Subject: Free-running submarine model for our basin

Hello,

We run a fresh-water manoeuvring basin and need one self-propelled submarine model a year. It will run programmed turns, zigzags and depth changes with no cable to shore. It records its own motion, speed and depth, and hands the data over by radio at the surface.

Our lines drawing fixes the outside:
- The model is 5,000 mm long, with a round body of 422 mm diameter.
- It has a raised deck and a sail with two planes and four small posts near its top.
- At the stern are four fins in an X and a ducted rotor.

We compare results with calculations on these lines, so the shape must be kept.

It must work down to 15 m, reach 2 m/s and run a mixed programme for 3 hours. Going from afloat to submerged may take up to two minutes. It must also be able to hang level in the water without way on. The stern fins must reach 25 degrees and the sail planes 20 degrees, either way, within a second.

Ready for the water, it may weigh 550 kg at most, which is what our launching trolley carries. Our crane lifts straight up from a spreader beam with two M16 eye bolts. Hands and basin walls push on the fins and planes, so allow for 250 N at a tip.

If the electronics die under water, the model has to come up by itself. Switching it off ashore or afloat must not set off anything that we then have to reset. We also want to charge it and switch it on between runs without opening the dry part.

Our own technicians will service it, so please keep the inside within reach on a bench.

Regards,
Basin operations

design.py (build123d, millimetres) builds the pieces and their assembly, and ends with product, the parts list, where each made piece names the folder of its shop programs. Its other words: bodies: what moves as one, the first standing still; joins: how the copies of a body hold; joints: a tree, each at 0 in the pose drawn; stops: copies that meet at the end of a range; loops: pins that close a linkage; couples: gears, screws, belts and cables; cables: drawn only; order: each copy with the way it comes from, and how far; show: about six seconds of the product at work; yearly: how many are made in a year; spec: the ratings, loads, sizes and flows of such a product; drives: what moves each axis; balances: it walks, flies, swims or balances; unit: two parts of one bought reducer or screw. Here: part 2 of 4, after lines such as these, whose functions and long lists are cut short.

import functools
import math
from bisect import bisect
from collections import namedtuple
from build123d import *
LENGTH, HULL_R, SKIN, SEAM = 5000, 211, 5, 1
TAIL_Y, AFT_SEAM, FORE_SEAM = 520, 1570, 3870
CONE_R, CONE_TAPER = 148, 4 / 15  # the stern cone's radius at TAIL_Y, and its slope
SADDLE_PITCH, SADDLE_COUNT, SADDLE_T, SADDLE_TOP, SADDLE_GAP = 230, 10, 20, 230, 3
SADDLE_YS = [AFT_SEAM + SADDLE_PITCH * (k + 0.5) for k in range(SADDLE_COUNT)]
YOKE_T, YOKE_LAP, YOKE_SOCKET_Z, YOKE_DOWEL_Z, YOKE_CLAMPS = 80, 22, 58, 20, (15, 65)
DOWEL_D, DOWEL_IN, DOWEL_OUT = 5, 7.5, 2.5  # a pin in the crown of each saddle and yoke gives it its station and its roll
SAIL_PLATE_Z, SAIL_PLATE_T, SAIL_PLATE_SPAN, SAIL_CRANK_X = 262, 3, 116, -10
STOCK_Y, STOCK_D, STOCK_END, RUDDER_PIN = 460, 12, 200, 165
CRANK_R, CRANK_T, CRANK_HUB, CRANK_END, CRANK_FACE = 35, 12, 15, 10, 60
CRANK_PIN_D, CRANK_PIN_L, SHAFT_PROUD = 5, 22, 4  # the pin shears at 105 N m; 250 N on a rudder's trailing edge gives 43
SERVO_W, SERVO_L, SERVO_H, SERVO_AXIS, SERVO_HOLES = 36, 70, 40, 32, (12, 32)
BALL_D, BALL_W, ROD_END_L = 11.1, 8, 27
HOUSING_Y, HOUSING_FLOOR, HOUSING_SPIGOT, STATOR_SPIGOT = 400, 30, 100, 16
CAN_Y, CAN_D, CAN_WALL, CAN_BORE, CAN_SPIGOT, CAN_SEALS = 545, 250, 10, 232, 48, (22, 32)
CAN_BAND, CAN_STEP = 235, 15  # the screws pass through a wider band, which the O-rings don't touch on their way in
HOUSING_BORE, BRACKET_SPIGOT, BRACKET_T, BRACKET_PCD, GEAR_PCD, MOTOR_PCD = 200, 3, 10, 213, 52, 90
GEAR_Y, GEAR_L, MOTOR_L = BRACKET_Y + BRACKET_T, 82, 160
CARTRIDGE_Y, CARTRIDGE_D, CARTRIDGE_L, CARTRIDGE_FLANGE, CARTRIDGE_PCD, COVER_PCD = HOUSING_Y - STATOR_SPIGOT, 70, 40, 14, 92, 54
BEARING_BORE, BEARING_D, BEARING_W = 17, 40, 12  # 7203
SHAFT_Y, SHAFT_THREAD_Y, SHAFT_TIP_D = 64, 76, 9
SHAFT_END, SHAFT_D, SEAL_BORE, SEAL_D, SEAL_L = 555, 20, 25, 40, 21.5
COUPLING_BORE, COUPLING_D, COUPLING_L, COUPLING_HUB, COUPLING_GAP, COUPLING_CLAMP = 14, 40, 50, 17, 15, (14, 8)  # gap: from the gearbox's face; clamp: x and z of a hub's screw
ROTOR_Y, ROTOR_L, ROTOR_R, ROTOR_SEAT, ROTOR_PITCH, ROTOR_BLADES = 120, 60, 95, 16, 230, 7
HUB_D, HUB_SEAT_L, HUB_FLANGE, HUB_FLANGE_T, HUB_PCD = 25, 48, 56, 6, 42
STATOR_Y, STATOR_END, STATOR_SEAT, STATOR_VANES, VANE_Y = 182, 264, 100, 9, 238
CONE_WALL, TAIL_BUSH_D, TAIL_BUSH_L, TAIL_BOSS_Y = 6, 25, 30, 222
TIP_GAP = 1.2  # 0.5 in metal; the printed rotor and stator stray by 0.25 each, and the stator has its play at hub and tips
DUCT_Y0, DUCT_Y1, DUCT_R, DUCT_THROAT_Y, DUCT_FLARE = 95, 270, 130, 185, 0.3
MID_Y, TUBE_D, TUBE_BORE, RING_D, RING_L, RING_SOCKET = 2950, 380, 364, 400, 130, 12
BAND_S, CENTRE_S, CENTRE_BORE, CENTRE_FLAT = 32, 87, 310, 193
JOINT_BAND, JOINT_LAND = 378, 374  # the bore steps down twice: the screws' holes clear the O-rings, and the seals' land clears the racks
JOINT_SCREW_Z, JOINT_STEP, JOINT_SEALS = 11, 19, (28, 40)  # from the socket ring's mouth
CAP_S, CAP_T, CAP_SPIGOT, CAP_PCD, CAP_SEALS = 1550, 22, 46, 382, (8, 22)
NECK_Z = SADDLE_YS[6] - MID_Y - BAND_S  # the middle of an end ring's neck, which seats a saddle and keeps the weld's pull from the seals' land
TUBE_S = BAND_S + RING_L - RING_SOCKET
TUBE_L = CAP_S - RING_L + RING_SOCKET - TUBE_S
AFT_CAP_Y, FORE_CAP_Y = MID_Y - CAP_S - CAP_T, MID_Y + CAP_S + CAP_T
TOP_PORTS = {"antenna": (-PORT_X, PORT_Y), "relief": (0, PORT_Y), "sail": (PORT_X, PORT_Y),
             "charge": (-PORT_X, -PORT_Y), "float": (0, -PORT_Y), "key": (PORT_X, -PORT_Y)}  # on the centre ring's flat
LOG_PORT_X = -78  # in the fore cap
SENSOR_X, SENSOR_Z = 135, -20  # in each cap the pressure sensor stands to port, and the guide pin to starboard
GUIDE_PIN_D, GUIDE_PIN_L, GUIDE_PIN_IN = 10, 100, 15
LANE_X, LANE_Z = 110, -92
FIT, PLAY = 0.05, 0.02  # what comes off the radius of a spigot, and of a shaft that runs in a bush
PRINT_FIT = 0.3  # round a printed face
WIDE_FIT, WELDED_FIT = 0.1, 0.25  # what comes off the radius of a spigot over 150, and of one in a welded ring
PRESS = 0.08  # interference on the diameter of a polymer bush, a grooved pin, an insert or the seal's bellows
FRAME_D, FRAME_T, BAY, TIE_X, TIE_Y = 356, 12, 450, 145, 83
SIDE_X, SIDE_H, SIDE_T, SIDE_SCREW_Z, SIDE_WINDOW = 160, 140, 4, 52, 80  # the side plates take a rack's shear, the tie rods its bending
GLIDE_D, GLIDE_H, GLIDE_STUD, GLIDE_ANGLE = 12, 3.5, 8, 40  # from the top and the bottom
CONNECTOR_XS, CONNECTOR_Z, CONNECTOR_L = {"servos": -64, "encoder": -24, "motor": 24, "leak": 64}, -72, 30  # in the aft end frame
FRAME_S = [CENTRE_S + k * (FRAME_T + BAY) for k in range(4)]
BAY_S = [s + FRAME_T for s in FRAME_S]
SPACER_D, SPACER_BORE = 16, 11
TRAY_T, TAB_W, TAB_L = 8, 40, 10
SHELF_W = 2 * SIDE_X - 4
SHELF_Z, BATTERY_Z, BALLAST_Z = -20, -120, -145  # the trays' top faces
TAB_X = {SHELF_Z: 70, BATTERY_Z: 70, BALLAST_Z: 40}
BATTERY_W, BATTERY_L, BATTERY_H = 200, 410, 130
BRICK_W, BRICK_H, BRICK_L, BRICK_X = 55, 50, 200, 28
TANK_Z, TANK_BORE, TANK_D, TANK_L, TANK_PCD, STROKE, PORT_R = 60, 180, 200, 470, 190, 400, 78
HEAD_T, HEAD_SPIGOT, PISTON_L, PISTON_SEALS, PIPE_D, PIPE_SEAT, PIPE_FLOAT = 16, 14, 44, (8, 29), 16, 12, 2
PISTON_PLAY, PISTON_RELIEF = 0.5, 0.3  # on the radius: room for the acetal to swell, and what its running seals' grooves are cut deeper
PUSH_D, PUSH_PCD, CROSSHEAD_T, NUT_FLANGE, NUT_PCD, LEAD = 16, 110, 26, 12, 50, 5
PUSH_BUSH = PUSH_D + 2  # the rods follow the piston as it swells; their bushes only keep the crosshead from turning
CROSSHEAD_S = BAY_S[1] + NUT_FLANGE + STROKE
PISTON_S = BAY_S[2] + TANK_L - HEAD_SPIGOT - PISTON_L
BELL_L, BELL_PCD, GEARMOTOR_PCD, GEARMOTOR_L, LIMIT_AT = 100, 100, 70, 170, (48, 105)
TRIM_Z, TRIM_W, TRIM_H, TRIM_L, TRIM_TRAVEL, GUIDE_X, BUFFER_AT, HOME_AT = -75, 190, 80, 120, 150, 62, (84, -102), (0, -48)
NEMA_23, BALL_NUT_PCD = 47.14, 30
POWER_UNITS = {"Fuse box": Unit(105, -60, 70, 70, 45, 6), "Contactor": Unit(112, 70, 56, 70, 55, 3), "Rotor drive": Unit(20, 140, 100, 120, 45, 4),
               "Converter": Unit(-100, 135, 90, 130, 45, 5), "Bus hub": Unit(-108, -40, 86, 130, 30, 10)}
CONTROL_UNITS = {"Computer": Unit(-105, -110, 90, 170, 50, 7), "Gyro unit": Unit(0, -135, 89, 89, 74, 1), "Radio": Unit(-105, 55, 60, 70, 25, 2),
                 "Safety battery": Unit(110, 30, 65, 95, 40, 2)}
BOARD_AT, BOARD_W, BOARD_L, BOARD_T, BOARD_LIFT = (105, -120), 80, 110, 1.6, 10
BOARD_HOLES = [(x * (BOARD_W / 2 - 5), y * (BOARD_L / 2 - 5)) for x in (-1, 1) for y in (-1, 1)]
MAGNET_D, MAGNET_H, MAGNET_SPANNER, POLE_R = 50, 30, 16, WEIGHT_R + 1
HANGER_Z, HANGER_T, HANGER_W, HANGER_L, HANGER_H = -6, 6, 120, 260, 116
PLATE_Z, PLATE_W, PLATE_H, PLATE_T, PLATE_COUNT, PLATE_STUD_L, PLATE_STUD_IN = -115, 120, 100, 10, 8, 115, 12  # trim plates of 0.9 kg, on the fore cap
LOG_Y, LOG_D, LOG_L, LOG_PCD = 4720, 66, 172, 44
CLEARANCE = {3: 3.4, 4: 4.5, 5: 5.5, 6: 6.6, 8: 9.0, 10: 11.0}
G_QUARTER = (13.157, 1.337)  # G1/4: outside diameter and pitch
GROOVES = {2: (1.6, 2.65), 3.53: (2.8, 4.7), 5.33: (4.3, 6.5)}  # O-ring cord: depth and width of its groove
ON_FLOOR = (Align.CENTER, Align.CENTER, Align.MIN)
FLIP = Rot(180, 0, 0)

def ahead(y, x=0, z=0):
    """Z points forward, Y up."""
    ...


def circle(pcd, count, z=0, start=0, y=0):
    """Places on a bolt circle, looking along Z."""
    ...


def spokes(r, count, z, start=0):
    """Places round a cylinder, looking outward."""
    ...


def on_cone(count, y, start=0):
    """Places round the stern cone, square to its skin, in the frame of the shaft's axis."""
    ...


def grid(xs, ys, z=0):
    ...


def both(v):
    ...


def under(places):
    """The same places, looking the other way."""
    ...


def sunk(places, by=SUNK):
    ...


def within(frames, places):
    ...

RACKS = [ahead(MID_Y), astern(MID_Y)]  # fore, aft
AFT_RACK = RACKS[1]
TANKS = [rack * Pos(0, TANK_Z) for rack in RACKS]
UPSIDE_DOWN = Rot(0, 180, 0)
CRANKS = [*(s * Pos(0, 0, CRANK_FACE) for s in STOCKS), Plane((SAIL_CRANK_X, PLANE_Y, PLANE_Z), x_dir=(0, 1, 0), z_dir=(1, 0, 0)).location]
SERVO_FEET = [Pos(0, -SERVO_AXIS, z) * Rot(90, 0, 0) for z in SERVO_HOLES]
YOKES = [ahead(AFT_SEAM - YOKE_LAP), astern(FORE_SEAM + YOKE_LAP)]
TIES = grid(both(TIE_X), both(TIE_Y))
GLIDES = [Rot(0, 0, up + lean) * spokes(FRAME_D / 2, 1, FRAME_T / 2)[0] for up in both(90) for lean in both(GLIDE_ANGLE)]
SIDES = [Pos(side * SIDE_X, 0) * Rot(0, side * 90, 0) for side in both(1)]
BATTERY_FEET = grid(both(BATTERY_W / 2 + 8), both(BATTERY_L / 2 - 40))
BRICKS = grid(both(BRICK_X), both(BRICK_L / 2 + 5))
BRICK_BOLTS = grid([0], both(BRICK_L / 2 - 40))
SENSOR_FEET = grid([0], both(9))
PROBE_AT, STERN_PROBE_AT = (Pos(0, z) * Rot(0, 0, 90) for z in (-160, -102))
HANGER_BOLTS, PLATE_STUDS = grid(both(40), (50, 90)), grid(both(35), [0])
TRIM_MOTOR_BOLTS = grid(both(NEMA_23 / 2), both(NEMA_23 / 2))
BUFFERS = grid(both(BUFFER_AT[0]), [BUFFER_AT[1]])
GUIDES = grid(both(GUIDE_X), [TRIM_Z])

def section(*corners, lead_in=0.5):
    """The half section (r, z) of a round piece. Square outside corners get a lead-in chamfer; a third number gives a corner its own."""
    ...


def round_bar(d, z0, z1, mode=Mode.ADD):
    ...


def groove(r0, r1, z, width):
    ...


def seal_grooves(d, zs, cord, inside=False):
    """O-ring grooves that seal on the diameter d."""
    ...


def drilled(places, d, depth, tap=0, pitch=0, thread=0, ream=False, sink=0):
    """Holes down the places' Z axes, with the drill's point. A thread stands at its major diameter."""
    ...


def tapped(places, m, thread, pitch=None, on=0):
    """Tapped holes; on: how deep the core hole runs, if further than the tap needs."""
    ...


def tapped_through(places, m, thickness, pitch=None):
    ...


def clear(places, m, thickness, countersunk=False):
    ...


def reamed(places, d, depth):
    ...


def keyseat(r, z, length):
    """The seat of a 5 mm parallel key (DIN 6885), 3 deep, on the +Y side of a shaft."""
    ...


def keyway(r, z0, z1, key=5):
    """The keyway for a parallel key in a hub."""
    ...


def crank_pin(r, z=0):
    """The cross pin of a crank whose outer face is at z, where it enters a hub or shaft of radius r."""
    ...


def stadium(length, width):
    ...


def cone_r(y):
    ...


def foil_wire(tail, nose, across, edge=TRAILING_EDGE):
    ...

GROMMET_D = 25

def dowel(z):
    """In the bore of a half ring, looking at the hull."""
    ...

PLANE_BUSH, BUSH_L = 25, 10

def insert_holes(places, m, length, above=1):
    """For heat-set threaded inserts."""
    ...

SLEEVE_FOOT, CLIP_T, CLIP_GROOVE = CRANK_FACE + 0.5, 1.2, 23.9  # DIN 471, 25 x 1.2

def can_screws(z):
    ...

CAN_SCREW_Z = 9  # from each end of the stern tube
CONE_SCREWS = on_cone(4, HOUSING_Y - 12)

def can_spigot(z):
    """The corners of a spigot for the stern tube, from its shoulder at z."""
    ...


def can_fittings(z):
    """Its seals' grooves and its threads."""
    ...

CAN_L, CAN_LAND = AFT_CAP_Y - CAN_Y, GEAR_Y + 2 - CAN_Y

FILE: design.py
def make_stern_tube():
    with BuildPart() as tube:
        r, band, land = CAN_D / 2, CAN_BAND / 2, CAN_BORE / 2
        end = [(r - CAN_WALL, CAN_LAND + 2), (land, CAN_LAND), (land, CAN_STEP + 5), (band, CAN_STEP + 1), (band, 0, 1), (r, 0)]  # a 20 degree cone leads the O-rings in
        revolve(section(*end, *[(p[0], CAN_L - p[1], *p[2:]) for p in reversed(end)]), Axis.Z)
        clear(can_screws(CAN_SCREW_Z) + can_screws(CAN_L - CAN_SCREW_Z), 5, CAN_WALL, countersunk=True)
    return tube.part


SEAL_SEAT_L, CARTRIDGE_SEAL = 7.5, 10


def make_cartridge():
    with BuildPart() as cartridge:
        r, bore, bearings, seat = CARTRIDGE_D / 2 - 0.03, SEAL_BORE / 2 + 1, CARTRIDGE_L - 2 * BEARING_W, SEAL_SEAT_L - CARTRIDGE_FLANGE
        revolve(section((SEAL_D / 2, -CARTRIDGE_FLANGE, 1), (54, -CARTRIDGE_FLANGE), (54, 0), (r, 0), (r, CARTRIDGE_L, 1), (BEARING_D / 2, CARTRIDGE_L), (BEARING_D / 2, bearings),
                        (17, bearings), (17, bearings - 4), (bore, bearings - 4), (bore, seat), (SEAL_D / 2, seat)), Axis.Z)
        seal_grooves(CARTRIDGE_D, [CARTRIDGE_SEAL], 3.53)
        clear(under(circle(CARTRIDGE_PCD, 6, -CARTRIDGE_FLANGE)), 6, CARTRIDGE_FLANGE)
        tapped(circle(COVER_PCD, 4, CARTRIDGE_L), 4, 10)
    return cartridge.part


COVER_T = 4


def make_bearing_cover():
    with BuildPart() as cover:
        with BuildSketch():
            Circle(CARTRIDGE_D / 2 - 1)
            Circle(17, mode=Mode.SUBTRACT)
            with PolarLocations(COVER_PCD / 2, 4):
                Circle(CLEARANCE[4] / 2, mode=Mode.SUBTRACT)
        extrude(amount=COVER_T)
    return cover.part


SEAL_Y, BEARINGS_Y = CARTRIDGE_Y - CARTRIDGE_FLANGE, CARTRIDGE_Y + CARTRIDGE_L - 2 * BEARING_W
SHAFT_NUT_Y = BEARINGS_Y + 2 * BEARING_W
KEY_L, ROTOR_KEY_L = 16, 40
SHAFT_HUB_Y = GEAR_Y - COUPLING_GAP - COUPLING_L
SHAFT_KEYS = [(ROTOR_SEAT / 2, ROTOR_Y + 25, ROTOR_KEY_L), (COUPLING_BORE / 2, SHAFT_HUB_Y + 1 + KEY_L / 2, KEY_L)]  # radius, station, length


def make_shaft():
    """From aft: a tip for the spinner's set screw, M12, the rotor's seat, the tail journal, the seal's collar and its seat, whose end is the bearings' shoulder, M17 x 1, the coupling's seat."""
    seat, r, seal, journal, neck, end = ROTOR_SEAT / 2 - 0.01, SHAFT_D / 2 - PLAY, SEAL_BORE / 2, BEARING_BORE / 2, 7.75, COUPLING_BORE / 2 - 0.01
    tip, hub, collar = SHAFT_TIP_D / 2, ROTOR_Y + HUB_SEAT_L, SEAL_Y - SEAL_L
    with BuildPart() as shaft:
        revolve(section((0, SHAFT_Y), (tip, SHAFT_Y), (tip, SHAFT_THREAD_Y), (6, SHAFT_THREAD_Y + 1.5), (6, ROTOR_Y + 2), (seat, ROTOR_Y + 2), (seat, hub), (r, hub, 0.2), (r, collar - 8),
                        (seal + 3, collar - 8), (seal + 3, collar), (seal, collar), (seal, BEARINGS_Y), (journal, BEARINGS_Y), (journal, SHAFT_NUT_Y + 11), (neck, SHAFT_NUT_Y + 12),
                        (neck, SHAFT_HUB_Y, 0), (end, SHAFT_HUB_Y), (end, SHAFT_END), (0, SHAFT_END)), Axis.Z)
        groove(4.75, 6, ROTOR_Y - 1.15, 3.15)
        groove(7.7, journal, SHAFT_NUT_Y - 1, 2.65)
        for key in SHAFT_KEYS:
            keyseat(*key)
    return shaft.part


def duct_bore(y):
    return ROTOR_R + TIP_GAP + DUCT_FLARE * max(y - DUCT_THROAT_Y, 0)


DUCT_SCREWS = spokes(DUCT_R, 3, VANE_Y, 90)
DUCT_INSERTS = sunk(DUCT_SCREWS, DUCT_R - duct_bore(VANE_Y - 4) + PRINT_FIT)
STATOR_SCREWS = spokes(STATOR_SEAT / 2 + 5, 3, STATOR_Y + 12, 110)


def make_tail_cone():
    """The flooded end of the stern cone. Its register on the housing and the tail bush's seat are cut in one chucking."""
    seat, neck, floor, rim = STATOR_SEAT / 2, STATOR_SEAT / 2 - 8, STATOR_END + 8, HOUSING_Y - 1
    register = TAIL_Y - (CONE_R - CONE_WALL - HOUSING_SPIGOT) / CONE_TAPER
    with BuildPart() as cone:
        revolve(section((TAIL_BUSH_D / 2, STATOR_Y, 0), (seat, STATOR_Y, 1), (seat, STATOR_END), (cone_r(STATOR_END), STATOR_END), (cone_r(rim), rim), (cone_r(rim), HOUSING_Y, 0),
                        (HOUSING_SPIGOT, HOUSING_Y, 1), (HOUSING_SPIGOT, register), (cone_r(floor) - CONE_WALL, floor), (neck, floor), (neck, TAIL_BOSS_Y), (TAIL_BUSH_D / 2, TAIL_BOSS_Y, 0)), Axis.Z)
        clear(CONE_SCREWS, 5, 15, countersunk=True)
        tapped(sunk(STATOR_SCREWS, 5), 5, 13)
        drilled(on_cone(2, HOUSING_Y - 45, 90), 8, CONE_WALL + 1)  # flood hole and air vent
    return cone.part


def make_stator():
    """The ring of vanes that carries the duct."""
    bore = STATOR_SEAT / 2 + PRINT_FIT
    with BuildPart() as vane:
        swirl = math.tan(math.radians(6))
        add(Solid.make_loft([foil_wire((r, -36 * swirl, VANE_Y - 36), (r, 18 * swirl, VANE_Y + 18), (0, 5.5, 0)) for r in (55, DUCT_R)], ruled=True))
        y0, y1 = VANE_Y - 40, VANE_Y + 22
        revolve(section((cone_r(y0) - 3, y0), (duct_bore(y0) - PRINT_FIT, y0), (duct_bore(y1) - PRINT_FIT, y1), (cone_r(y1) - 3, y1), lead_in=0), Axis.Z, mode=Mode.INTERSECT)
    with BuildPart() as stator:
        revolve(section((bore, STATOR_Y), (cone_r(STATOR_Y), STATOR_Y), (cone_r(STATOR_END), STATOR_END), (bore, STATOR_END, 1)), Axis.Z)
        add([Rot(0, 0, 90 + 360 * k / STATOR_VANES) * vane.part for k in range(STATOR_VANES)])
        with Locations(*STATOR_SCREWS):
            Cylinder(CLEARANCE[5] / 2, 16, mode=Mode.SUBTRACT)
            Cylinder(4.75, 15, align=ON_FLOOR, mode=Mode.SUBTRACT)
        insert_holes(DUCT_INSERTS, 4, 8, 3)
    return stator.part


def make_duct():
    lip, land = 4, (VANE_Y - 14, VANE_Y + 12)
    mouth = DUCT_Y1 - 3
    with BuildPart() as duct:
        with BuildSketch(Plane.XZ):
            with BuildLine():
                Polyline((ROTOR_R - 1, DUCT_Y0), (ROTOR_R - 3, DUCT_Y0), (duct_bore(0), ROTOR_Y), (duct_bore(0), DUCT_THROAT_Y), (duct_bore(mouth), mouth))
                RadiusArc((duct_bore(mouth), mouth), (duct_bore(mouth) + lip, DUCT_Y1), lip + 0.2)
                RadiusArc((duct_bore(mouth) + lip, DUCT_Y1), (DUCT_R, land[1]), 42)
                Line((DUCT_R, land[1]), (DUCT_R, land[0]))
                RadiusArc((DUCT_R, land[0]), (ROTOR_R - 1, DUCT_Y0), 420)
            make_face()
        revolve(axis=Axis.Z)
        clear(DUCT_SCREWS, 4, DUCT_R - duct_bore(VANE_Y) + 1, countersunk=True)
    return duct.part


HUB_FLANGE_Z = ROTOR_L - HUB_FLANGE_T


def make_hub_sleeve():
    """The rotor's nut clamps it against the shaft's shoulder, and its flange takes the rotor's torque and thrust."""
    bore, relief, r = ROTOR_SEAT / 2, SHAFT_D / 2 + 0.5, HUB_D / 2 - PLAY
    with BuildPart() as sleeve:
        revolve(section((bore, 0), (r, 0), (r, HUB_FLANGE_Z), (HUB_FLANGE / 2, HUB_FLANGE_Z), (HUB_FLANGE / 2, ROTOR_L), (relief, ROTOR_L), (relief, HUB_SEAT_L), (bore, HUB_SEAT_L, 0.2)), Axis.Z)
        keyway(bore, 0, HUB_SEAT_L)
        clear(circle(HUB_PCD, 4, ROTOR_L, 45), 4, HUB_FLANGE_T, countersunk=True)
    return sleeve.part


def make_rotor():
    """Right-handed, of constant pitch."""
    def rib(r, chord, thickness):
        pitch = math.atan2(ROTOR_PITCH, 2 * math.pi * r)
        along, middle = Vector(0, math.cos(pitch), math.sin(pitch)), Vector(r, 0, ROTOR_L / 2)
        return foil_wire(middle - along * chord / 2, middle + along * chord / 2, along.cross(Vector(1, 0, 0)) * thickness / 2, 1.2)
    with BuildPart() as vane:
        add(Solid.make_loft([rib(*row) for row in ((34, 56, 10), (55, 60, 8), (76, 62, 6), (ROTOR_R + 2, 58, 4))]))
        Cylinder(ROTOR_R, ROTOR_L, align=ON_FLOOR, mode=Mode.INTERSECT)
    with BuildPart() as rotor:
        revolve(section((0, 0), (SPINNER_R, 0), (cone_r(ROTOR_Y + ROTOR_L), ROTOR_L), (0, ROTOR_L)), Axis.Z)
        add([Rot(0, 0, 360 * k / ROTOR_BLADES) * vane.part for k in range(ROTOR_BLADES)])
        round_bar(HUB_FLANGE + 2 * PRINT_FIT, HUB_FLANGE_Z, ROTOR_L, Mode.SUBTRACT)
        reamed([Pos(0, 0, HUB_FLANGE_Z)], HUB_D, ROTOR_L)
        insert_holes(circle(HUB_PCD, 4, HUB_FLANGE_Z, 45), 4, 8)
    return rotor.part


SPINNER_R, SPINNER_RECESS = 43, (30, 18)  # the recess for the rotor's nut: diameter, depth
SPINNER_LOCK, SPINNER_LOCK_L = spokes(SHAFT_TIP_D / 2, 1, (SHAFT_Y + SHAFT_THREAD_Y) / 2, 90)[0], 25  # where its set screw bears


def make_spinner():
    with BuildPart() as spinner:
        with BuildSketch(Plane.XZ):
            with BuildLine():
                Polyline((0, 0), (0, ROTOR_Y), (SPINNER_R, ROTOR_Y), (SPINNER_R, ROTOR_Y - 10))
                RadiusArc((SPINNER_R, ROTOR_Y - 10), (6, 4), 200)
                RadiusArc((6, 4), (0, 0), 7)
            make_face()
        revolve(axis=Axis.Z)
        round_bar(SPINNER_RECESS[0], ROTOR_Y - SPINNER_RECESS[1], ROTOR_Y, Mode.SUBTRACT)
        tapped([Pos(0, 0, ROTOR_Y - SPINNER_RECESS[1])], 12, 28, on=41)
        tapped([SPINNER_LOCK * Pos(0, 0, 34)], 6, 37)
    return spinner.part


# ================================================================ Pressure hull

def joint_screws(z):
    return spokes(RING_D / 2, 12, z, 15)


def top_port(name):
    return Pos(0, MID_Y, CENTRE_FLAT) * Pos(TOP_PORTS[name])


MAGNET = Pos(0, MID_Y, MAGNET_H - POLE_R) * FLIP  # on the floor of its pocket, looking down


def make_centre_ring():
    """Spigots for both tubes; the racks' tie rods stand in its ends, the sockets on its flat, and the drop weight's magnet in its keel."""
    band, land, step = JOINT_BAND / 2 - WELDED_FIT, JOINT_LAND / 2 - WELDED_FIT, BAND_S + JOINT_STEP
    half = [(RING_D / 2, BAND_S), (band, BAND_S), (band, step), (land, step), (land, CENTRE_S, 2), (CENTRE_BORE / 2, CENTRE_S)]
    pocket = RACKS[0].inverse() * MAGNET
    with BuildPart() as ring:
        revolve(section(*half, *[(p[0], -p[1], *p[2:]) for p in reversed(half)]), Axis.Z)
        seal_grooves(JOINT_LAND, [z for seal in JOINT_SEALS for z in (BAND_S + seal, -BAND_S - seal - GROOVES[5.33][1])], 5.33)
        with Locations((0, CENTRE_FLAT + 10)):
            Box(RING_D, 20, 2 * BAND_S, mode=Mode.SUBTRACT)
        with Locations(pocket):
            Cylinder(MAGNET_D / 2 + 1, MAGNET_H, align=ON_FLOOR, mode=Mode.SUBTRACT)
        tapped([RACKS[0].inverse() * top_port(name) for name in TOP_PORTS], 10, 16, on=46)
        tapped_through([pocket], 10, POLE_R - MAGNET_H - CENTRE_BORE / 2)
        tapped(sunk([p for z in both(BAND_S + JOINT_SCREW_Z) for p in joint_screws(z)], RING_D / 2 - band), 6, 16)
        tapped(sunk(TIES, -CENTRE_S) + under(sunk(TIES, CENTRE_S)), 10, 23)
    return ring.part


def dowel_seats(*zs):
    """Blind, at the top and the bottom."""
    drilled([p for z in zs for p in spokes(TUBE_D / 2, 2, z, 90)], DOWEL_D + 0.2, DOWEL_OUT + 0.5)


def end_ring(*mouth):
    """Its socket is drawn for a tube of nominal size, and bored to suit the tube as delivered. Tube and rings are drilled as one, after welding."""
    socket, floor = TUBE_D / 2 + 0.2, RING_L - RING_SOCKET
    revolve(section(*mouth, (RING_D / 2, 0), (RING_D / 2, RING_L), (socket, RING_L), (socket, floor), (TUBE_BORE / 2, floor)), Axis.Z)
    groove(TUBE_D / 2, RING_D / 2, NECK_Z - SADDLE_T / 2 - 0.2, SADDLE_T + 0.4)
    dowel_seats(NECK_Z)


def make_socket_ring():
    """Two 20 degree cones lead in the racks' glides and the O-rings."""
    band, land, end = JOINT_BAND / 2, JOINT_LAND / 2, CENTRE_S - BAND_S + 2
    with BuildPart() as ring:
        end_ring((TUBE_BORE / 2, end + 14), (land, end), (land, JOINT_STEP + 6.5), (band, JOINT_STEP + 1), (band, 0, 1))
        clear(joint_screws(JOINT_SCREW_Z), 6, (RING_D - JOINT_BAND) / 2, countersunk=True)
    return ring.part


def make_flange_ring():
    with BuildPart() as ring:
        end_ring((TUBE_BORE / 2, 4), (TUBE_BORE / 2 + 1.5, 0))
        tapped(under(circle(CAP_PCD, 12, 0, 15)), 6, 15)
    return ring.part


def make_pressure_tube():
    """One tube serves fore and aft, and has the dowels' seats of both."""
    ys = SADDLE_YS[:5] + [(yoke * dowel(YOKE_DOWEL_Z)).position.Y for yoke in YOKES]
    with BuildPart() as tube:
        revolve(section((TUBE_BORE / 2, 0), (TUBE_D / 2, 0), (TUBE_D / 2, TUBE_L), (TUBE_BORE / 2, TUBE_L), lead_in=0), Axis.Z)
        dowel_seats(*sorted(abs(y - MID_Y) - TUBE_S for y in ys))
    return tube.part


CAP_GROOVES = [-z - GROOVES[5.33][1] for z in CAP_SEALS]
SENSOR_PORTS = [Pos(x, SENSOR_Z) * FLIP for x in (SENSOR_X, -SENSOR_X)]  # in the fore and the aft cap
GUIDE_PINS = SENSOR_PORTS[::-1]
VACUUM_PORT, LOG_PORT, BOW_ANODE = Pos(-110, 90, CAP_T), Pos(-LOG_PORT_X, LANE_Z, CAP_T), Pos(0, -30, CAP_T)


def pipe_socket(place, thickness):
    drilled([place], PIPE_D, PIPE_SEAT + PIPE_FLOAT + 1, ream=True, sink=PIPE_D + 5)
    drilled([place], 10, thickness + 1)


def cap(k, *outer_side):
    """A cap's flange and its spigot, with the tank's sea port. Its guide pin finds the rack's end frame before the port meets the pipe."""
    spigot = TUBE_BORE / 2 - WELDED_FIT
    revolve(section((168, 0), (168, -CAP_SPIGOT), (spigot, -CAP_SPIGOT, 2), (spigot, 0), (RING_D / 2, 0), (RING_D / 2, CAP_T), *outer_side), Axis.Z)
    seal_grooves(TUBE_BORE, CAP_GROOVES, 5.33)
    clear(circle(CAP_PCD, 12, CAP_T, 15), 6, CAP_T)
    tapped_through(circle(CAP_PCD, 2, CAP_T, 90), 6, CAP_T)  # for jacking the cap off
    pipe_socket(Pos(0, TANK_Z + PORT_R) * FLIP, CAP_T)
    reamed([GUIDE_PINS[k]], GUIDE_PIN_D, GUIDE_PIN_IN + 1)
    tapped_through([SENSOR_PORTS[k]], G_QUARTER[0], CAP_T, G_QUARTER[1])  # G1/4


def make_fore_cap():
    with BuildPart() as fore:
        cap(0, (0, CAP_T), (0, 0))
        tapped_through([VACUUM_PORT, LOG_PORT], 10, CAP_T)
        tapped([*sunk(HANGER_BOLTS, -CAP_T), BOW_ANODE], 6, 12)
        tapped(within([Pos(0, PLATE_Z, CAP_T)], PLATE_STUDS), 8, PLATE_STUD_IN + 2)
    return fore.part


def make_aft_cap():
    with BuildPart() as aft:
        cap(1, *can_spigot(CAP_T), (HOUSING_BORE / 2, CAP_T + CAN_SPIGOT), (HOUSING_BORE / 2, 0))
        can_fittings(CAP_T)
    return aft.part


# ================================================================ Racks

def frame_outline(*tray_tops):
    """A frame's disc, with flats for the side plates and slots for the trays' tabs."""
    Circle(FRAME_D / 2)
    Rectangle(2 * SIDE_X, FRAME_D + 2, mode=Mode.INTERSECT)
    with Locations(*[(x, z - TRAY_T / 2) for z in tray_tops for x in both(TAB_X[z])]):
        Rectangle(TAB_W + 0.6, TRAY_T + 0.6, mode=Mode.SUBTRACT)


def side_screws(z):
    """On a frame's flats."""
    return within([Pos(0, 0, z + FRAME_T / 2) * side for side in SIDES], grid([0], both(SIDE_SCREW_Z)))


def frame_holes(glides=True):
    """For the tie rods, the side plates, and the glides on which the tube slides over the rack."""
    clear(sunk(TIES, -FRAME_T), 10, FRAME_T)
    tapped(side_screws(0), 6, 14)
    if glides:
        tapped(GLIDES, 6, GLIDE_STUD + 2)


def tie_holes(z):
    """For the ties that hold the cables at a window's edge. The ties are not drawn"""
    drilled(grid(both(LANE_X + 2), [z], FRAME_T), 5, FRAME_T + 1)


def trim_mounts():
    clear(sunk(GUIDES, -FRAME_T), 8, FRAME_T)
    tapped_through(sunk(BUFFERS, -FRAME_T), 6, FRAME_T)


def sensor_threads(*places):
    tapped_through(within([Pos(0, 0, FRAME_T) * p for p in places], SENSOR_FEET), 3, FRAME_T)


def make_inner_frame():
    with BuildPart() as frame:
        with BuildSketch():
            frame_outline(SHELF_Z)
            with BuildSketch(mode=Mode.SUBTRACT):
                Circle(CENTRE_BORE / 2 - 7)
                split(bisect_by=Plane((0, SHELF_Z + 14, 0), z_dir=(0, 1, 0)))
                fillet(vertices().group_by(Axis.Y)[0], 12)
            with Locations((0, TRIM_Z)):
                Circle(19.2, mode=Mode.SUBTRACT)  # NEMA 23 pilot, 38.1
        extrude(amount=FRAME_T)
        frame_holes(glides=False)
        trim_mounts()
        tapped_through(within([Pos(0, TRIM_Z, FRAME_T)], TRIM_MOTOR_BOLTS), 4, FRAME_T)
    return frame.part


SENSOR_WAY = (96, 108)  # the limit switches' leads pass the drive frame here


def make_drive_frame():
    with BuildPart() as frame:
        with BuildSketch():
            frame_outline(SHELF_Z, BATTERY_Z)
            with Locations((0, TANK_Z)):
                Circle(17, mode=Mode.SUBTRACT)  # its rim holds the thrust bearings in the bell
            with Locations(*grid(both(LANE_X - 7), [22])):
                RectangleRounded(64, 60, 14, mode=Mode.SUBTRACT)
            with Locations(*grid(both(SENSOR_WAY[0]), [SENSOR_WAY[1]])):
                Circle(14, mode=Mode.SUBTRACT)
        extrude(amount=FRAME_T)
        frame_holes()
        trim_mounts()
        drilled([Pos(0, TRIM_Z) * FLIP], 18, FRAME_T + 1)
        reamed([Pos(0, TRIM_Z) * FLIP], 22, 8)  # the ball screw's bearing 608 floats here
        tie_holes(60)
        tapped_through(circle(BELL_PCD, 4, FRAME_T, y=TANK_Z), 8, FRAME_T)
        sensor_threads(Pos(LIMIT_AT), Pos(HOME_AT) * Rot(0, 0, 90))
    return frame.part


def make_tank_frame():
    with BuildPart() as frame:
        with BuildSketch():
            frame_outline(BATTERY_Z, BALLAST_Z)
            with Locations((0, LANE_Z + 3)):
                RectangleRounded(2 * LANE_X + 44, 36, 10, mode=Mode.SUBTRACT)
            with Locations(*circle(PUSH_PCD, 3, 0, 30, TANK_Z)[1:]):
                Circle(20, mode=Mode.SUBTRACT)  # the air behind the piston passes here
        extrude(amount=FRAME_T)
        frame_holes()
        clear(circle(TANK_PCD, 6, FRAME_T, y=TANK_Z), 5, FRAME_T)
        reamed(circle(PUSH_PCD, 3, FRAME_T, 90, TANK_Z), PUSH_BUSH + 2, FRAME_T + 2)
        reamed([Pos(0, TANK_Z, FRAME_T)], 14, FRAME_T + 2)
        sensor_threads(Pos(LIMIT_AT))
        tie_holes(LANE_Z + 29)
    return frame.part


LEAD_WAY = 104  # the leads of the leak probe and the pressure sensor pass the end frame here


def make_end_frame():
    with BuildPart() as frame:
        with BuildSketch():
            frame_outline(BALLAST_Z)
            with Locations(*grid(both(LEAD_WAY), [LANE_Z])):
                Circle(13, mode=Mode.SUBTRACT)
            with Locations((0, TANK_Z)):
                Circle(TANK_D / 2 + 0.3, mode=Mode.SUBTRACT)
        extrude(amount=FRAME_T)
        frame_holes()
        sensor_threads(PROBE_AT)
        tapped_through(grid(CONNECTOR_XS.values(), [CONNECTOR_Z], FRAME_T), 20, FRAME_T, 1.5)
        drilled(grid(both(SENSOR_X), [SENSOR_Z], FRAME_T), GUIDE_PIN_D + 0.3, FRAME_T + 1, sink=GUIDE_PIN_D + 7)
    return frame.part


RACK_MIDDLE = (FRAME_S[0] + BAY_S[3]) / 2


def make_side_plate():
    with BuildPart() as plate:
        with BuildSketch():
            RectangleRounded(BAY_S[3] - FRAME_S[0] - 0.4, SIDE_H, 4)
            with Locations(*[(s + BAY * k / 4 - RACK_MIDDLE, 0) for s in BAY_S[:3] for k in (1, 2, 3)]):
                Circle(SIDE_WINDOW / 2, mode=Mode.SUBTRACT)
        extrude(amount=SIDE_T)
        clear(grid([s + FRAME_T / 2 - RACK_MIDDLE for s in FRAME_S], both(SIDE_SCREW_Z), SIDE_T), 6, SIDE_T)
    return plate.part


def make_spacer():
    with BuildPart() as spacer:
        revolve(section((SPACER_BORE / 2, 0), (SPACER_D / 2, 0), (SPACER_D / 2, BAY), (SPACER_BORE / 2, BAY), lead_in=0), Axis.Z)
    return spacer.part


def tray(level, width, *windows):
    """A plate that hangs by four tabs between two frames."""
    with BuildSketch() as outline:
        RectangleRounded(width, BAY - 0.4, 6)
        with Locations(*grid(both(TAB_X[level]), [0])):
            RectangleRounded(TAB_W, BAY + 2 * TAB_L, 2)
        for w, l in windows:
            RectangleRounded(w, l, 20, mode=Mode.SUBTRACT)
    extrude(outline.sketch, TRAY_T, dir=(0, 0, -1))


def unit_feet(units):
    return [Pos(u.x, u.y) * p for u in units for p in grid(both(u.w / 2 - 8), both(u.l / 2 + 6))]


HOME_WAY = 32  # the lead of the trim mass's switch comes up through the shelf here


def make_power_shelf():
    with BuildPart() as shelf:
        tray(SHELF_Z, SHELF_W)
        with Locations((HOME_WAY, -BAY / 2)):
            Cylinder(12, 2 * TRAY_T, mode=Mode.SUBTRACT)
        tapped_through(unit_feet(POWER_UNITS.values()), 4, TRAY_T)
    return shelf.part


BOARD_POSTS = [Pos(BOARD_AT) * Pos(p) for p in BOARD_HOLES]


def make_control_shelf():
    with BuildPart() as shelf:
        tray(SHELF_Z, SHELF_W)
        tapped_through(unit_feet(CONTROL_UNITS.values()), 4, TRAY_T)
        tapped_through(BOARD_POSTS, 3, TRAY_T)
    return shelf.part


def make_battery_tray():
    """With the rack propped, and one side plate and lower tie rod taken off, the battery slides off it sideways."""
    with BuildPart() as plate:
        tray(BATTERY_Z, 240, (130, 330))
        tapped_through(BATTERY_FEET, 6, TRAY_T)
    return plate.part


def make_ballast_tray():
    with BuildPart() as plate:
        tray(BALLAST_Z, 170)
        tapped_through(within(BRICKS, BRICK_BOLTS), 6, TRAY_T)
    return plate.part


def make_safety_board():
    with BuildPart() as board:
        with BuildSketch():
            Rectangle(BOARD_W, BOARD_L)
            with Locations(*BOARD_HOLES):
                Circle(1.6, mode=Mode.SUBTRACT)
        extrude(amount=BOARD_T)
    return board.part


# ================================================================ Piston tanks and trim slide

def make_barrel():
    with BuildPart() as barrel:
        revolve(section((TANK_BORE / 2, 0, 1.5), (TANK_D / 2, 0), (TANK_D / 2, TANK_L), (TANK_BORE / 2, TANK_L, 1.5)), Axis.Z)
        tapped(under(circle(TANK_PCD, 6)) + circle(TANK_PCD, 6, TANK_L), 5, 16)
    return barrel.part


HEAD_SEAL = -9.5


def make_tank_head():
    with BuildPart() as head:
        spigot = TANK_BORE / 2 - WIDE_FIT
        revolve(section((0, -HEAD_SPIGOT), (spigot, -HEAD_SPIGOT, 1), (spigot, 0), (TANK_D / 2, 0), (TANK_D / 2, HEAD_T), (0, HEAD_T)), Axis.Z)
        seal_grooves(TANK_BORE, [HEAD_SEAL], 3.53)
        clear(circle(TANK_PCD, 6, HEAD_T), 5, HEAD_T)
        pipe_socket(Pos(0, PORT_R, HEAD_T), HEAD_T + HEAD_SPIGOT)
    return head.part


PIPE_S = BAY_S[2] + TANK_L + HEAD_T
PIPE_L = CAP_S - PIPE_S
PIPE_SEALS, PIPE_NECK, PIPE_COLLAR = (2 - PIPE_SEAT, PIPE_L + PIPE_SEAT - 2 - GROOVES[2][1]), 6, 24

def make_sea_pipe():
    """It plugs into the tank's head and the cap. Its lands are short, so that it can tilt as well as float where the two are out of line."""
    with BuildPart() as pipe:
        r, near, far = PIPE_D / 2 - 0.1, PIPE_FLOAT, PIPE_L - PIPE_FLOAT
        revolve(section((5, -PIPE_SEAT, 0), (r, -PIPE_SEAT), (r, near), (PIPE_COLLAR / 2, near), (PIPE_COLLAR / 2, far), (r, far), (r, PIPE_L + PIPE_SEAT), (5, PIPE_L + PIPE_SEAT, 0)), Axis.Z)
        for z in (-PIPE_NECK, far + 1):
            groove(r - 0.9, PIPE_D / 2, z, PIPE_NECK + PIPE_FLOAT - 1)
        seal_grooves(PIPE_D, PIPE_SEALS, 2)
    return pipe.part


PUSH_L, PUSH_STUD = PISTON_S - CROSSHEAD_S - CROSSHEAD_T, 24


def make_piston():
    with BuildPart() as piston:
        r = TANK_BORE / 2 - PISTON_PLAY
        revolve(section((0, 0), (r, 0, 1.5), (r, PISTON_L, 1.5), (0, PISTON_L)), Axis.Z)
        seal_grooves(TANK_BORE - 2 * PISTON_RELIEF, PISTON_SEALS, 5.33)
        tapped(under(circle(PUSH_PCD, 3, 0, 90)), 10, PUSH_STUD + 3)
    return piston.part


def make_push_rod():
    with BuildPart() as rod:
        revolve(section((0, 0), (PUSH_D / 2 - PLAY, 0, 1), (PUSH_D / 2 - PLAY, PUSH_L), (5, PUSH_L), (5, PUSH_L + PUSH_STUD, 1.1), (0, PUSH_L + PUSH_STUD)), Axis.Z)
        groove(3.9, 5, PUSH_L, 3)
        tapped([FLIP], 8, 17)
    return rod.part


NUT_SEAT = 36.1  # for the lead nut's body


def make_crosshead():
    with BuildPart() as crosshead:
        with BuildSketch():
            with Locations((0, PUSH_PCD / 8)):
                RectangleRounded(128, 110, 16)
            Circle(NUT_SEAT / 2, mode=Mode.SUBTRACT)
        extrude(amount=CROSSHEAD_T)
        clear(circle(PUSH_PCD, 3, CROSSHEAD_T, 90), 8, CROSSHEAD_T)
        clear(circle(NUT_PCD, 6, CROSSHEAD_T), 5, CROSSHEAD_T)
    return crosshead.part


BELL_FLANGE = 10


def make_drive_bell():
    """It holds the lead screw's thrust bearings, and carries the gearmotor."""
    with BuildPart() as bell:
        seat = BELL_L - 2 * BEARING_W
        revolve(section((25, 0), (42, 0), (42, BELL_L - BELL_FLANGE), (58, BELL_L - BELL_FLANGE), (58, BELL_L), (BEARING_D / 2, BELL_L), (BEARING_D / 2, seat),
                        (17, seat), (17, seat - 5), (25, seat - 5)), Axis.Z)
        clear(circle(BELL_PCD, 4, BELL_L), 8, BELL_FLANGE)
        tapped(under(circle(GEARMOTOR_PCD, 4, 0, 45)), 5, 14)
        drilled([Pos(-COUPLING_CLAMP[0], 42, COUPLING_GAP + COUPLING_L - COUPLING_CLAMP[1]) * Rot(-90, 0, 0)], 10, 30)  # a key reaches the clamp of the screw's hub here
    return bell.part


def make_guide_rod():
    with BuildPart() as rod:
        revolve(section((0, 0), (PUSH_D / 2 - PLAY, 0, 1), (PUSH_D / 2 - PLAY, BAY, 1), (0, BAY)), Axis.Z)
        tapped([FLIP, Pos(0, 0, BAY)], 8, 17)
    return rod.part


def make_trim_mass():
    with BuildPart() as mass:
        Box(TRIM_W, TRIM_H, TRIM_L, align=ON_FLOOR)
        reamed(under(grid(both(GUIDE_X), [0])), PUSH_D + 2, TRIM_L + 2)
        drilled([FLIP], 22.5, TRIM_L + 1)
        tapped(under(circle(BALL_NUT_PCD, 4, 0, 45)), 3, 8)
    return mass.part


# ================================================================ Bow

HANGER_SCREWS = circle(LOG_PCD, 2, HANGER_T, y=LOG_Y - FORE_CAP_Y)


def make_hanger():
    """An angle on the fore cap for the Doppler log."""
    with BuildPart() as hanger:
        with BuildSketch(Plane.YZ):
            Polygon((0, 0), (HANGER_L, 0), (HANGER_L, HANGER_T), (HANGER_T, HANGER_T), (HANGER_T, HANGER_H), (0, HANGER_H), align=None)
            fillet(vertices().sort_by_distance((HANGER_T, HANGER_T))[0], 1.5 * HANGER_T)
            fillet(vertices().sort_by_distance((0, 0))[0], 2.5 * HANGER_T)
        extrude(amount=HANGER_W / 2, both=True)
        clear(within([ahead(HANGER_T, 0, -HANGER_Z)], HANGER_BOLTS), 6, HANGER_T)
        clear(HANGER_SCREWS, 6, HANGER_T, countersunk=True)
    return hanger.part


def make_trim_plate():
    """The boat is trimmed with these, under the bow's lower shell and outside its dry hull."""
    with BuildPart() as plate:
        with BuildSketch():
            RectangleRounded(PLATE_W, PLATE_H, 8)
        extrude(amount=PLATE_T)
        clear(sunk(PLATE_STUDS, -PLATE_T), 8, PLATE_T)
    return plate.part


# ================================================================ Bought parts

KEY_SIZE = {3: 2.5, 4: 3, 5: 4, 6: 5, 8: 6}
HEAD_D = {3: 5.5, 4: 7, 5: 8.5, 6: 10, 8: 13}
NUT_FLATS = {5: 8, 8: 13, 10: 16, 12: 18}


def hexagon(flats, z0, z1, mode=Mode.ADD):
    corners = [Vector(flats / math.sqrt(3), 0, z0).rotate(Axis.Z, 60 * k) for k in range(6)]
    add(Solid.extrude(Face(Wire.make_polygon(corners)), (0, 0, z1 - z0)), mode=mode)


@functools.cache
def make_cap_screw(m, length):
    with BuildPart() as screw:
        revolve(section((0, -length), (m / 2, -length), (m / 2, 0), (HEAD_D[m] / 2, 0, 0), (HEAD_D[m] / 2, m, m / 10), (0, m)), Axis.Z)
        hexagon(KEY_SIZE[m], 0.45 * m, m, Mode.SUBTRACT)
    return screw.part


@functools.cache
def make_flush_screw(m, length):
    with BuildPart() as screw:
        revolve(section((0, -length), (m / 2, -length), (m / 2, -0.62 * m), (1.12 * m, 0), (0, 0)), Axis.Z)
        hexagon(KEY_SIZE[m - 1], -0.44 * m, 0, Mode.SUBTRACT)
    return screw.part


def make_set_screw(length):
    with BuildPart() as screw:
        revolve(section((0, -length), (3, -length, 0.6), (3, 0, 0), (0, 0)), Axis.Z)
        hexagon(3, -0.39 * length, 0, Mode.SUBTRACT)
    return screw.part


def make_nut(m, height, collar=0):
    with BuildPart() as nut:
        hexagon(NUT_FLATS[m], 0, height)
        if collar:
            round_bar(NUT_FLATS[m] - 1, height, height + collar)
        round_bar(m, 0, height + collar, Mode.SUBTRACT)
    return nut.part


LOCK_NUT_H = 8.7


def make_lock_nut():
    with BuildPart() as nut:
        revolve(section((BEARING_BORE / 2, 0, 0), (14, 0, 1.5), (14, LOCK_NUT_H, 1.5), (BEARING_BORE / 2, LOCK_NUT_H, 0)), Axis.Z)
        with PolarLocations(14, 4):
            Box(4, 4, LOCK_NUT_H, align=ON_FLOOR, mode=Mode.SUBTRACT)
    return nut.part


def make_circlip():
    with BuildPart() as clip:
        with BuildSketch():
            Circle(CLIP_GROOVE / 2 + 3)
            with Locations((0, 14)):
                RectangleRounded(10, 4.6, 2)
            Circle(CLIP_GROOVE / 2, mode=Mode.SUBTRACT)
            with Locations((0, 14)):
                Rectangle(1, 8, mode=Mode.SUBTRACT)
            with Locations(*grid(both(2.6), [14])):
                Circle(1, mode=Mode.SUBTRACT)
        extrude(amount=CLIP_T)
    return clip.part


def make_grommet():
    r, top, bottom = GROMMET_D / 2, 2, -SKIN - 2
    with BuildPart() as grommet:
        revolve(section((r - 2, bottom), (r + 3, bottom), (r + 3, -SKIN), (r, -SKIN), (r, 0), (r + 3, 0), (r + 3, top), (r - 2, top)), Axis.Z)
    return grommet.part


def make_bar(d, z0, z1):
    """A pin or a threaded rod."""
    with BuildPart() as bar:
        revolve(section((0, z0), (d / 2, z0), (d / 2, z1), (0, z1), lead_in=d / 10), Axis.Z)
    return bar.part


def make_ring(bore, d, z0, z1, edge=0):
    """A washer, an insert, a plain bush or a bearing's ring."""
    with BuildPart() as ring:
        revolve(section((bore / 2, z0), (d / 2, z0), (d / 2, z1), (bore / 2, z1), lead_in=edge), Axis.Z)
    return ring.part


def make_bush():
    return make_ring(STOCK_D + 0.04, STOCK_D + 2 + PRESS, 0, BUSH_L, 0.3)


def make_flanged_bush(d):
    bore, r, flange = d / 2 + 0.02, (d + 2 + PRESS) / 2, d / 2 + 4
    with BuildPart() as bush:
        revolve(section((bore, -11), (r, -11, 0.4), (r, 0), (flange, 0), (flange, 1), (bore, 1), lead_in=0), Axis.Z)
    return bush.part


@functools.cache
def make_o_ring(bore, cord):
    with BuildPart() as ring:
        Torus((bore + cord) / 2, cord / 2)
    return ring.part


def make_key(length):
    with BuildPart() as key:
        extrude(Plane((0, -3, 0), x_dir=(0, 0, 1), z_dir=(0, 1, 0)) * stadium(length - 0.2, 4.98), 5)
    return key.part


def socket(place):
    """A keyed socket with its plug, 8 high."""
    with Locations(place):
        Box(13, 11, 8, align=ON_FLOOR)
        with Locations((0, 6)):
            Box(3, 2, 6, align=ON_FLOOR)


SERVO_SOCKETS = [Pos(x, SERVO_L - SERVO_AXIS, 2 + SERVO_H / 2) * Rot(-90, 0, 0) for x in both(8)]


def servo_body():
    with BuildSketch(Plane.XY.offset(2)) as outline:
        with Locations((0, SERVO_L / 2 - SERVO_AXIS)):
            RectangleRounded(SERVO_W, SERVO_L, 3)
    extrude(outline.sketch, SERVO_H)
    round_bar(STOCK_D + 0.06, 2, 22, Mode.SUBTRACT)
    tapped(SERVO_FEET, 4, 12)


def make_servo_case():
    with BuildPart() as case:
        servo_body()
        for place in SERVO_SOCKETS:
            socket(place)
    return case.part


def make_wet_servo_case():
    """It has the gland of its moulded lead, and the cap of the diaphragm that keeps its oil at the sea's pressure."""
    with BuildPart() as case:
        servo_body()
        for place, d, height in zip(SERVO_SOCKETS, (10, 18), (8, 4)):
            with Locations(place):
                Cylinder(d / 2, height, align=ON_FLOOR)
    return case.part


def make_servo_output():
    r, end = STOCK_D / 2 - PLAY, -CRANK_T - SHAFT_PROUD
    with BuildPart() as output:
        revolve(section((0, end), (r, end), (r, 21.9), (0, 21.9)), Axis.Z)
        reamed([crank_pin(r)], CRANK_PIN_D, STOCK_D + 2)
    return output.part


def make_rod_end():
    """The eye lies about Y, the shank runs along Z."""
    with BuildPart() as end:
        Cylinder(9, 6, rotation=(90, 0, 0))
        Box(8, 6, 18, align=ON_FLOOR)
        round_bar(9, 17, ROD_END_L)
        Sphere(BALL_D / 2 + 0.03, mode=Mode.SUBTRACT)
        tapped([Pos(0, 0, ROD_END_L)], 5, 10)
    return end.part


def make_rod_end_ball():
    with BuildPart() as ball:
        Sphere(BALL_D / 2)
        Box(20, 20, BALL_W, mode=Mode.INTERSECT)
        Cylinder(2.52, BALL_W, mode=Mode.SUBTRACT)
    return ball.part


SPIDER_BORE, SPIDER_T = 19, 12


def claws(count, start, z0, z1):
    """Sectors of 30 degrees."""
    claw = Solid.revolve(section((SPIDER_BORE / 2, z0), (COUPLING_D / 2, z0), (COUPLING_D / 2, z1), (SPIDER_BORE / 2, z1), lead_in=0), 30, Axis.Z)
    add([Rot(0, 0, start - 15 + 360 * k / count) * claw for k in range(count)])


def make_coupling_hub():
    """A slit hub with three jaws. It is clamped on its shaft before the two shafts are plugged together."""
    x, z = COUPLING_CLAMP
    with BuildPart() as hub:
        round_bar(COUPLING_D, 0, COUPLING_HUB)
        claws(3, 0, COUPLING_HUB, (COUPLING_L + SPIDER_T) / 2)
        round_bar(COUPLING_BORE, 0, COUPLING_HUB, Mode.SUBTRACT)
        keyway(COUPLING_BORE / 2, 0, COUPLING_HUB)
        with Locations((x, 0)):
            Box(2 * x, 1.5, 2 * z - 2, align=ON_FLOOR, mode=Mode.SUBTRACT)
        with Locations(Pos(x, 6, z) * Rot(-90, 0, 0)):
            Cylinder(4.75, 15, align=ON_FLOOR, mode=Mode.SUBTRACT)
        add(Pos(x, 6, z) * Rot(-90, 0, 0) * make_cap_screw(5, 14))
    return hub.part


def make_spider():
    z0, z1 = (COUPLING_L - SPIDER_T) / 2, (COUPLING_L + SPIDER_T) / 2
    with BuildPart() as spider:
        round_bar(SPIDER_BORE, z0, z1)
        round_bar(COUPLING_BORE + 2, z0, z1, Mode.SUBTRACT)
        claws(6, 30, z0, z1)
    return spider.part


def make_gear_output():
    """The keyed 14 mm output shaft of a 60 mm planetary gearbox; z = 0 is the gearbox's face."""
    with BuildPart() as output:
        revolve(section((0, -35), (COUPLING_BORE / 2 - 0.01, -35), (COUPLING_BORE / 2 - 0.01, -15), (8.5, -15), (8.5, 10), (20, 10), (20, 40), (0, 40)), Axis.Z)
        extrude(Plane((0, 4, -25), x_dir=(0, 0, 1), z_dir=(0, 1, 0)) * stadium(18, 5), 5)
    return output.part


def gear_case(length):
    round_bar(40, -3, 0)
    round_bar(17.06, -3, 10, Mode.SUBTRACT)
    round_bar(40.2, 9.9, length, Mode.SUBTRACT)


def make_gear_case():
    with BuildPart() as case:
        round_bar(60, 0, GEAR_L - 20)
        with BuildSketch(Plane.XY.offset(GEAR_L - 20)):
            RectangleRounded(80, 80, 8)
        extrude(amount=20)
        gear_case(GEAR_L)
        round_bar(70.1, GEAR_L - 3.5, GEAR_L, Mode.SUBTRACT)
        tapped(under(circle(GEAR_PCD, 4)), 5, 12)
        tapped(circle(MOTOR_PCD, 4, GEAR_L, 45), 5, 12)
    return case.part


def make_gear_input():
    with BuildPart() as hub:
        round_bar(40.1, 40.2, GEAR_L - 4)
        round_bar(19, GEAR_L - 35, GEAR_L, Mode.SUBTRACT)
        keyway(9.5, GEAR_L - 35, GEAR_L, 6)
    return hub.part


MOTOR_SOCKETS = [Pos(x, -18, MOTOR_L) for x in both(14)]


def make_motor():
    with BuildPart() as motor:
        with BuildSketch():
            RectangleRounded(80, 80, 8)
        extrude(amount=10)
        with BuildSketch(Plane.XY.offset(10)):
            RegularPolygon(40, 8, major_radius=False, rotation=22.5)
        extrude(amount=MOTOR_L - 35)
        round_bar(72, MOTOR_L - 25, MOTOR_L)  # the encoder's cap
        round_bar(70, -3, 0)
        round_bar(19.06, -3, 20, Mode.SUBTRACT)
        round_bar(41, 19.9, 110.1, Mode.SUBTRACT)
        clear(circle(MOTOR_PCD, 4, 10, 45), 5, 10)
        for place in MOTOR_SOCKETS:
            socket(place)
    return motor.part


def make_motor_rotor():
    with BuildPart() as rotor:
        round_bar(19, -35, 20)
        round_bar(40, 20, 110)
        extrude(Plane((0, 6, -20), x_dir=(0, 0, 1), z_dir=(0, 1, 0)) * stadium(22, 6), 6)  # its key
    return rotor.part


GEARMOTOR_SOCKETS = [Pos(x, y, GEARMOTOR_L) for x, y in ((0, 14), (-10, -8), (10, -8))]


def make_gearmotor():
    with BuildPart() as case:
        with BuildSketch():
            RectangleRounded(64, 64, 6)
        extrude(amount=8)
        round_bar(58, 8, 80)
        round_bar(54, 80, GEARMOTOR_L)
        round_bar(49.9, -3, 0)
        gear_case(40.1)
        clear(circle(GEARMOTOR_PCD, 4, 8, 45), 5, 8)
        for place in GEARMOTOR_SOCKETS:
            socket(place)
    return case.part


LEAD_SCREW_END, LEAD_SCREW_KEY = -55, -44


def make_lead_screw():
    """Tr24 x 5, with its ends machined; z = 0 is the bearings' shoulder."""
    length, nut = FRAME_T + BAY, -2 * BEARING_W
    with BuildPart() as screw:
        revolve(section((0, LEAD_SCREW_END), (COUPLING_BORE / 2 - 0.01, LEAD_SCREW_END), (COUPLING_BORE / 2 - 0.01, nut - 11), (BEARING_BORE / 2, nut - 11), (BEARING_BORE / 2, 0), (12, 0),
                        (12, length - 1), (5.98, length - 1), (5.98, length + FRAME_T), (0, length + FRAME_T), lead_in=0.3), Axis.Z)
        keyseat(COUPLING_BORE / 2, LEAD_SCREW_KEY, KEY_L)
    return screw.part


def make_lead_nut():
    with BuildPart() as nut:
        revolve(section((12.04, -NUT_FLANGE), (32, -NUT_FLANGE), (32, 0), (18, 0), (18, CROSSHEAD_T), (12.04, CROSSHEAD_T)), Axis.Z)
        tapped(circle(NUT_PCD, 6), 5, NUT_FLANGE)
    return nut.part


TRIM_MOTOR_L = 110


def make_trim_motor():
    with BuildPart() as motor:
        with BuildSketch():
            RectangleRounded(56.4, 56.4, 4)
        extrude(amount=-5)
        with BuildSketch(Plane.XY.offset(-5)):
            RegularPolygon(28.2, 8, major_radius=False, rotation=22.5)
        extrude(amount=5 - TRIM_MOTOR_L)
        round_bar(38.1, 0, 1.6)
        round_bar(10.06, -10, 2, Mode.SUBTRACT)
        round_bar(30.5, -60.1, -9.9, Mode.SUBTRACT)
        clear(TRIM_MOTOR_BOLTS, 4, 5)
        for x in both(10):
            socket(Pos(x, 0, -TRIM_MOTOR_L) * FLIP)
    return motor.part


def make_ball_screw():
    """12 x 5, in one with its motor's rotor; its far end is 8 k5."""
    length = FRAME_T + BAY
    with BuildPart() as screw:
        revolve(section((0, -60), (15, -60), (15, -10), (5, -10), (5, 4), (6, 4), (6, length), (4.003, length), (4.003, length + 8), (0, length + 8), lead_in=0.3), Axis.Z)
    return screw.part


def make_ball_nut():
    with BuildPart() as nut:
        revolve(section((6.03, -10), (18.5, -10), (18.5, 0), (11.2, 0), (11.2, 25), (6.03, 25)), Axis.Z)
        clear(circle(BALL_NUT_PCD, 4, 0, 45), 3, 10)
    return nut.part


def make_studded(d, length, m, stud, bore=0, flats=0):
    """A round unit that screws in by its own thread: a buffer, a glide, an anode, a sensor, a valve, a connector, the magnet or the antenna."""
    with BuildPart() as unit:
        revolve(section((0, -stud), (m / 2, -stud, 0.3), (m / 2, 0), (d / 2, 0, 0), (d / 2, length, d / 16), (0, length)), Axis.Z)
        if flats:
            hexagon(flats, 0, min(length, 8))
        if bore:
            round_bar(bore, -stud, length, Mode.SUBTRACT)
    return unit.part


def make_release_magnet():
    with BuildPart() as magnet:
        add(make_studded(MAGNET_D, MAGNET_H, 10, PORT_THREAD))
        drilled(circle(MAGNET_SPANNER, 2, MAGNET_H), 3, 3)  # in the middle pole, for a pin spanner
    return magnet.part


def make_standoff():
    with BuildPart() as post:
        hexagon(5.5, 0, BOARD_LIFT)
        round_bar(3, -6, 0)
        tapped([Pos(0, 0, BOARD_LIFT)], 3, 6)
    return post.part


SENSOR_H = 11


def make_block_sensor():
    """A flat sensor with two recessed screws."""
    with BuildPart() as sensor:
        with BuildSketch():
            RectangleRounded(18, 28, 2)
        extrude(amount=SENSOR_H)
        with Locations(*sunk(SENSOR_FEET, -SENSOR_H)):
            CounterBoreHole(CLEARANCE[3] / 2, 3, 4)
    return sensor.part


def unit_sockets(unit):
    rows = (unit.sockets + 1) // 2
    return [Pos(14 * (2 * (k % 2) - 1) * (unit.sockets > 1), 20 * (k // 2 - (rows - 1) / 2), unit.h) for k in range(unit.sockets)]


def make_unit(unit):
    """A cased unit on a foot plate, with its sockets on top."""
    with BuildPart() as case:
        with BuildSketch():
            RectangleRounded(unit.w, unit.l + 24, 4)
            with Locations(*unit_feet([unit._replace(x=0, y=0)])):
                Circle(CLEARANCE[4] / 2, mode=Mode.SUBTRACT)
        extrude(amount=3)
        with BuildSketch():
            RectangleRounded(unit.w, unit.l, 5)
        extrude(amount=unit.h)
        chamfer(faces().sort_by(Axis.Z)[-1].edges(), 2)
        for place in unit_sockets(unit):
            socket(place)
    return case.part


BATTERY_SOCKET = (84, BATTERY_L / 2 - 30, BATTERY_H + 8)


def make_battery():
    with BuildPart() as battery:
        with BuildSketch():
            RectangleRounded(BATTERY_W + 32, BATTERY_L - 50, 6)
            with Locations(*BATTERY_FEET):
                Circle(CLEARANCE[6] / 2, mode=Mode.SUBTRACT)
        extrude(amount=4)
        with BuildSketch():
            RectangleRounded(BATTERY_W, BATTERY_L, 8)
        extrude(amount=BATTERY_H)
        with Locations(*grid([BATTERY_SOCKET[0]], both(BATTERY_SOCKET[1] - 15), BATTERY_H)):
            Box(24, 30, 16, align=ON_FLOOR)  # a power socket toward each end
    return battery.part


def make_brick():
    with BuildPart() as brick:
        Box(BRICK_W, BRICK_L, BRICK_H, align=ON_FLOOR)
        chamfer(edges(), 2)
        clear(sunk(BRICK_BOLTS, -BRICK_H), 6, BRICK_H)
    return brick.part


def make_doppler_log():
    with BuildPart() as log:
        revolve(section((0, -LOG_L), (LOG_D / 2, -LOG_L, 8), (LOG_D / 2, 0), (0, 0)), Axis.Z)
        tapped(circle(LOG_PCD, 2), 6, 14)
        socket(Pos(1 - LOG_D / 2, 0, -20) * Rot(0, -90, 0))
    return log.part


# ================================================================ Where the copies stand

CAPS = [rack * Pos(0, 0, CAP_S) for rack in RACKS]
HOUSING, CARTRIDGE, AXIS = ahead(HOUSING_Y), ahead(CARTRIDGE_Y), ahead(0)
PLANE_SHAFT = CRANKS[4] * Pos(0, 0, -SAIL_CRANK_X)
TRIM = AFT_RACK * Pos(0, TRIM_Z)
GEARMOTORS = [tank * Pos(0, 0, FRAME_S[1] - BELL_L) * UPSIDE_DOWN for tank in TANKS]
GEAR_FACES = [ahead(GEAR_Y), *GEARMOTORS]
THRUST_BEARINGS = [ahead(BEARINGS_Y), *(tank * Pos(0, 0, FRAME_S[1] - 2 * BEARING_W) for tank in TANKS)]  # shaft line, fore tank, aft tank
LIMIT_SWITCHES = within(RACKS, [Pos(*LIMIT_AT, BAY_S[1]), Pos(*LIMIT_AT, FRAME_S[2]) * FLIP])
HOME_SWITCH = AFT_RACK * Pos(*HOME_AT, FRAME_S[1]) * Rot(0, 0, 90) * FLIP
PROBES = [*within(RACKS, [Pos(0, 0, BAY_S[3]) * PROBE_AT]), ahead(GEAR_Y) * STERN_PROBE_AT]
CONNECTORS = {name: AFT_RACK * Pos(x, CONNECTOR_Z, BAY_S[3]) for name, x in CONNECTOR_XS.items()} | {"log": RACKS[0] * Pos(CONNECTOR_XS["motor"], CONNECTOR_Z, BAY_S[3])}
RACK_GLIDES = within(RACKS, within([Pos(0, 0, s) for s in FRAME_S[1:]], GLIDES))
SIDE_PLATES = within([rack * Pos(0, 0, RACK_MIDDLE) for rack in RACKS], SIDES)
SIDE_SCREWS = within(RACKS, sunk([p for s in FRAME_S for p in side_screws(s)], -SIDE_T))
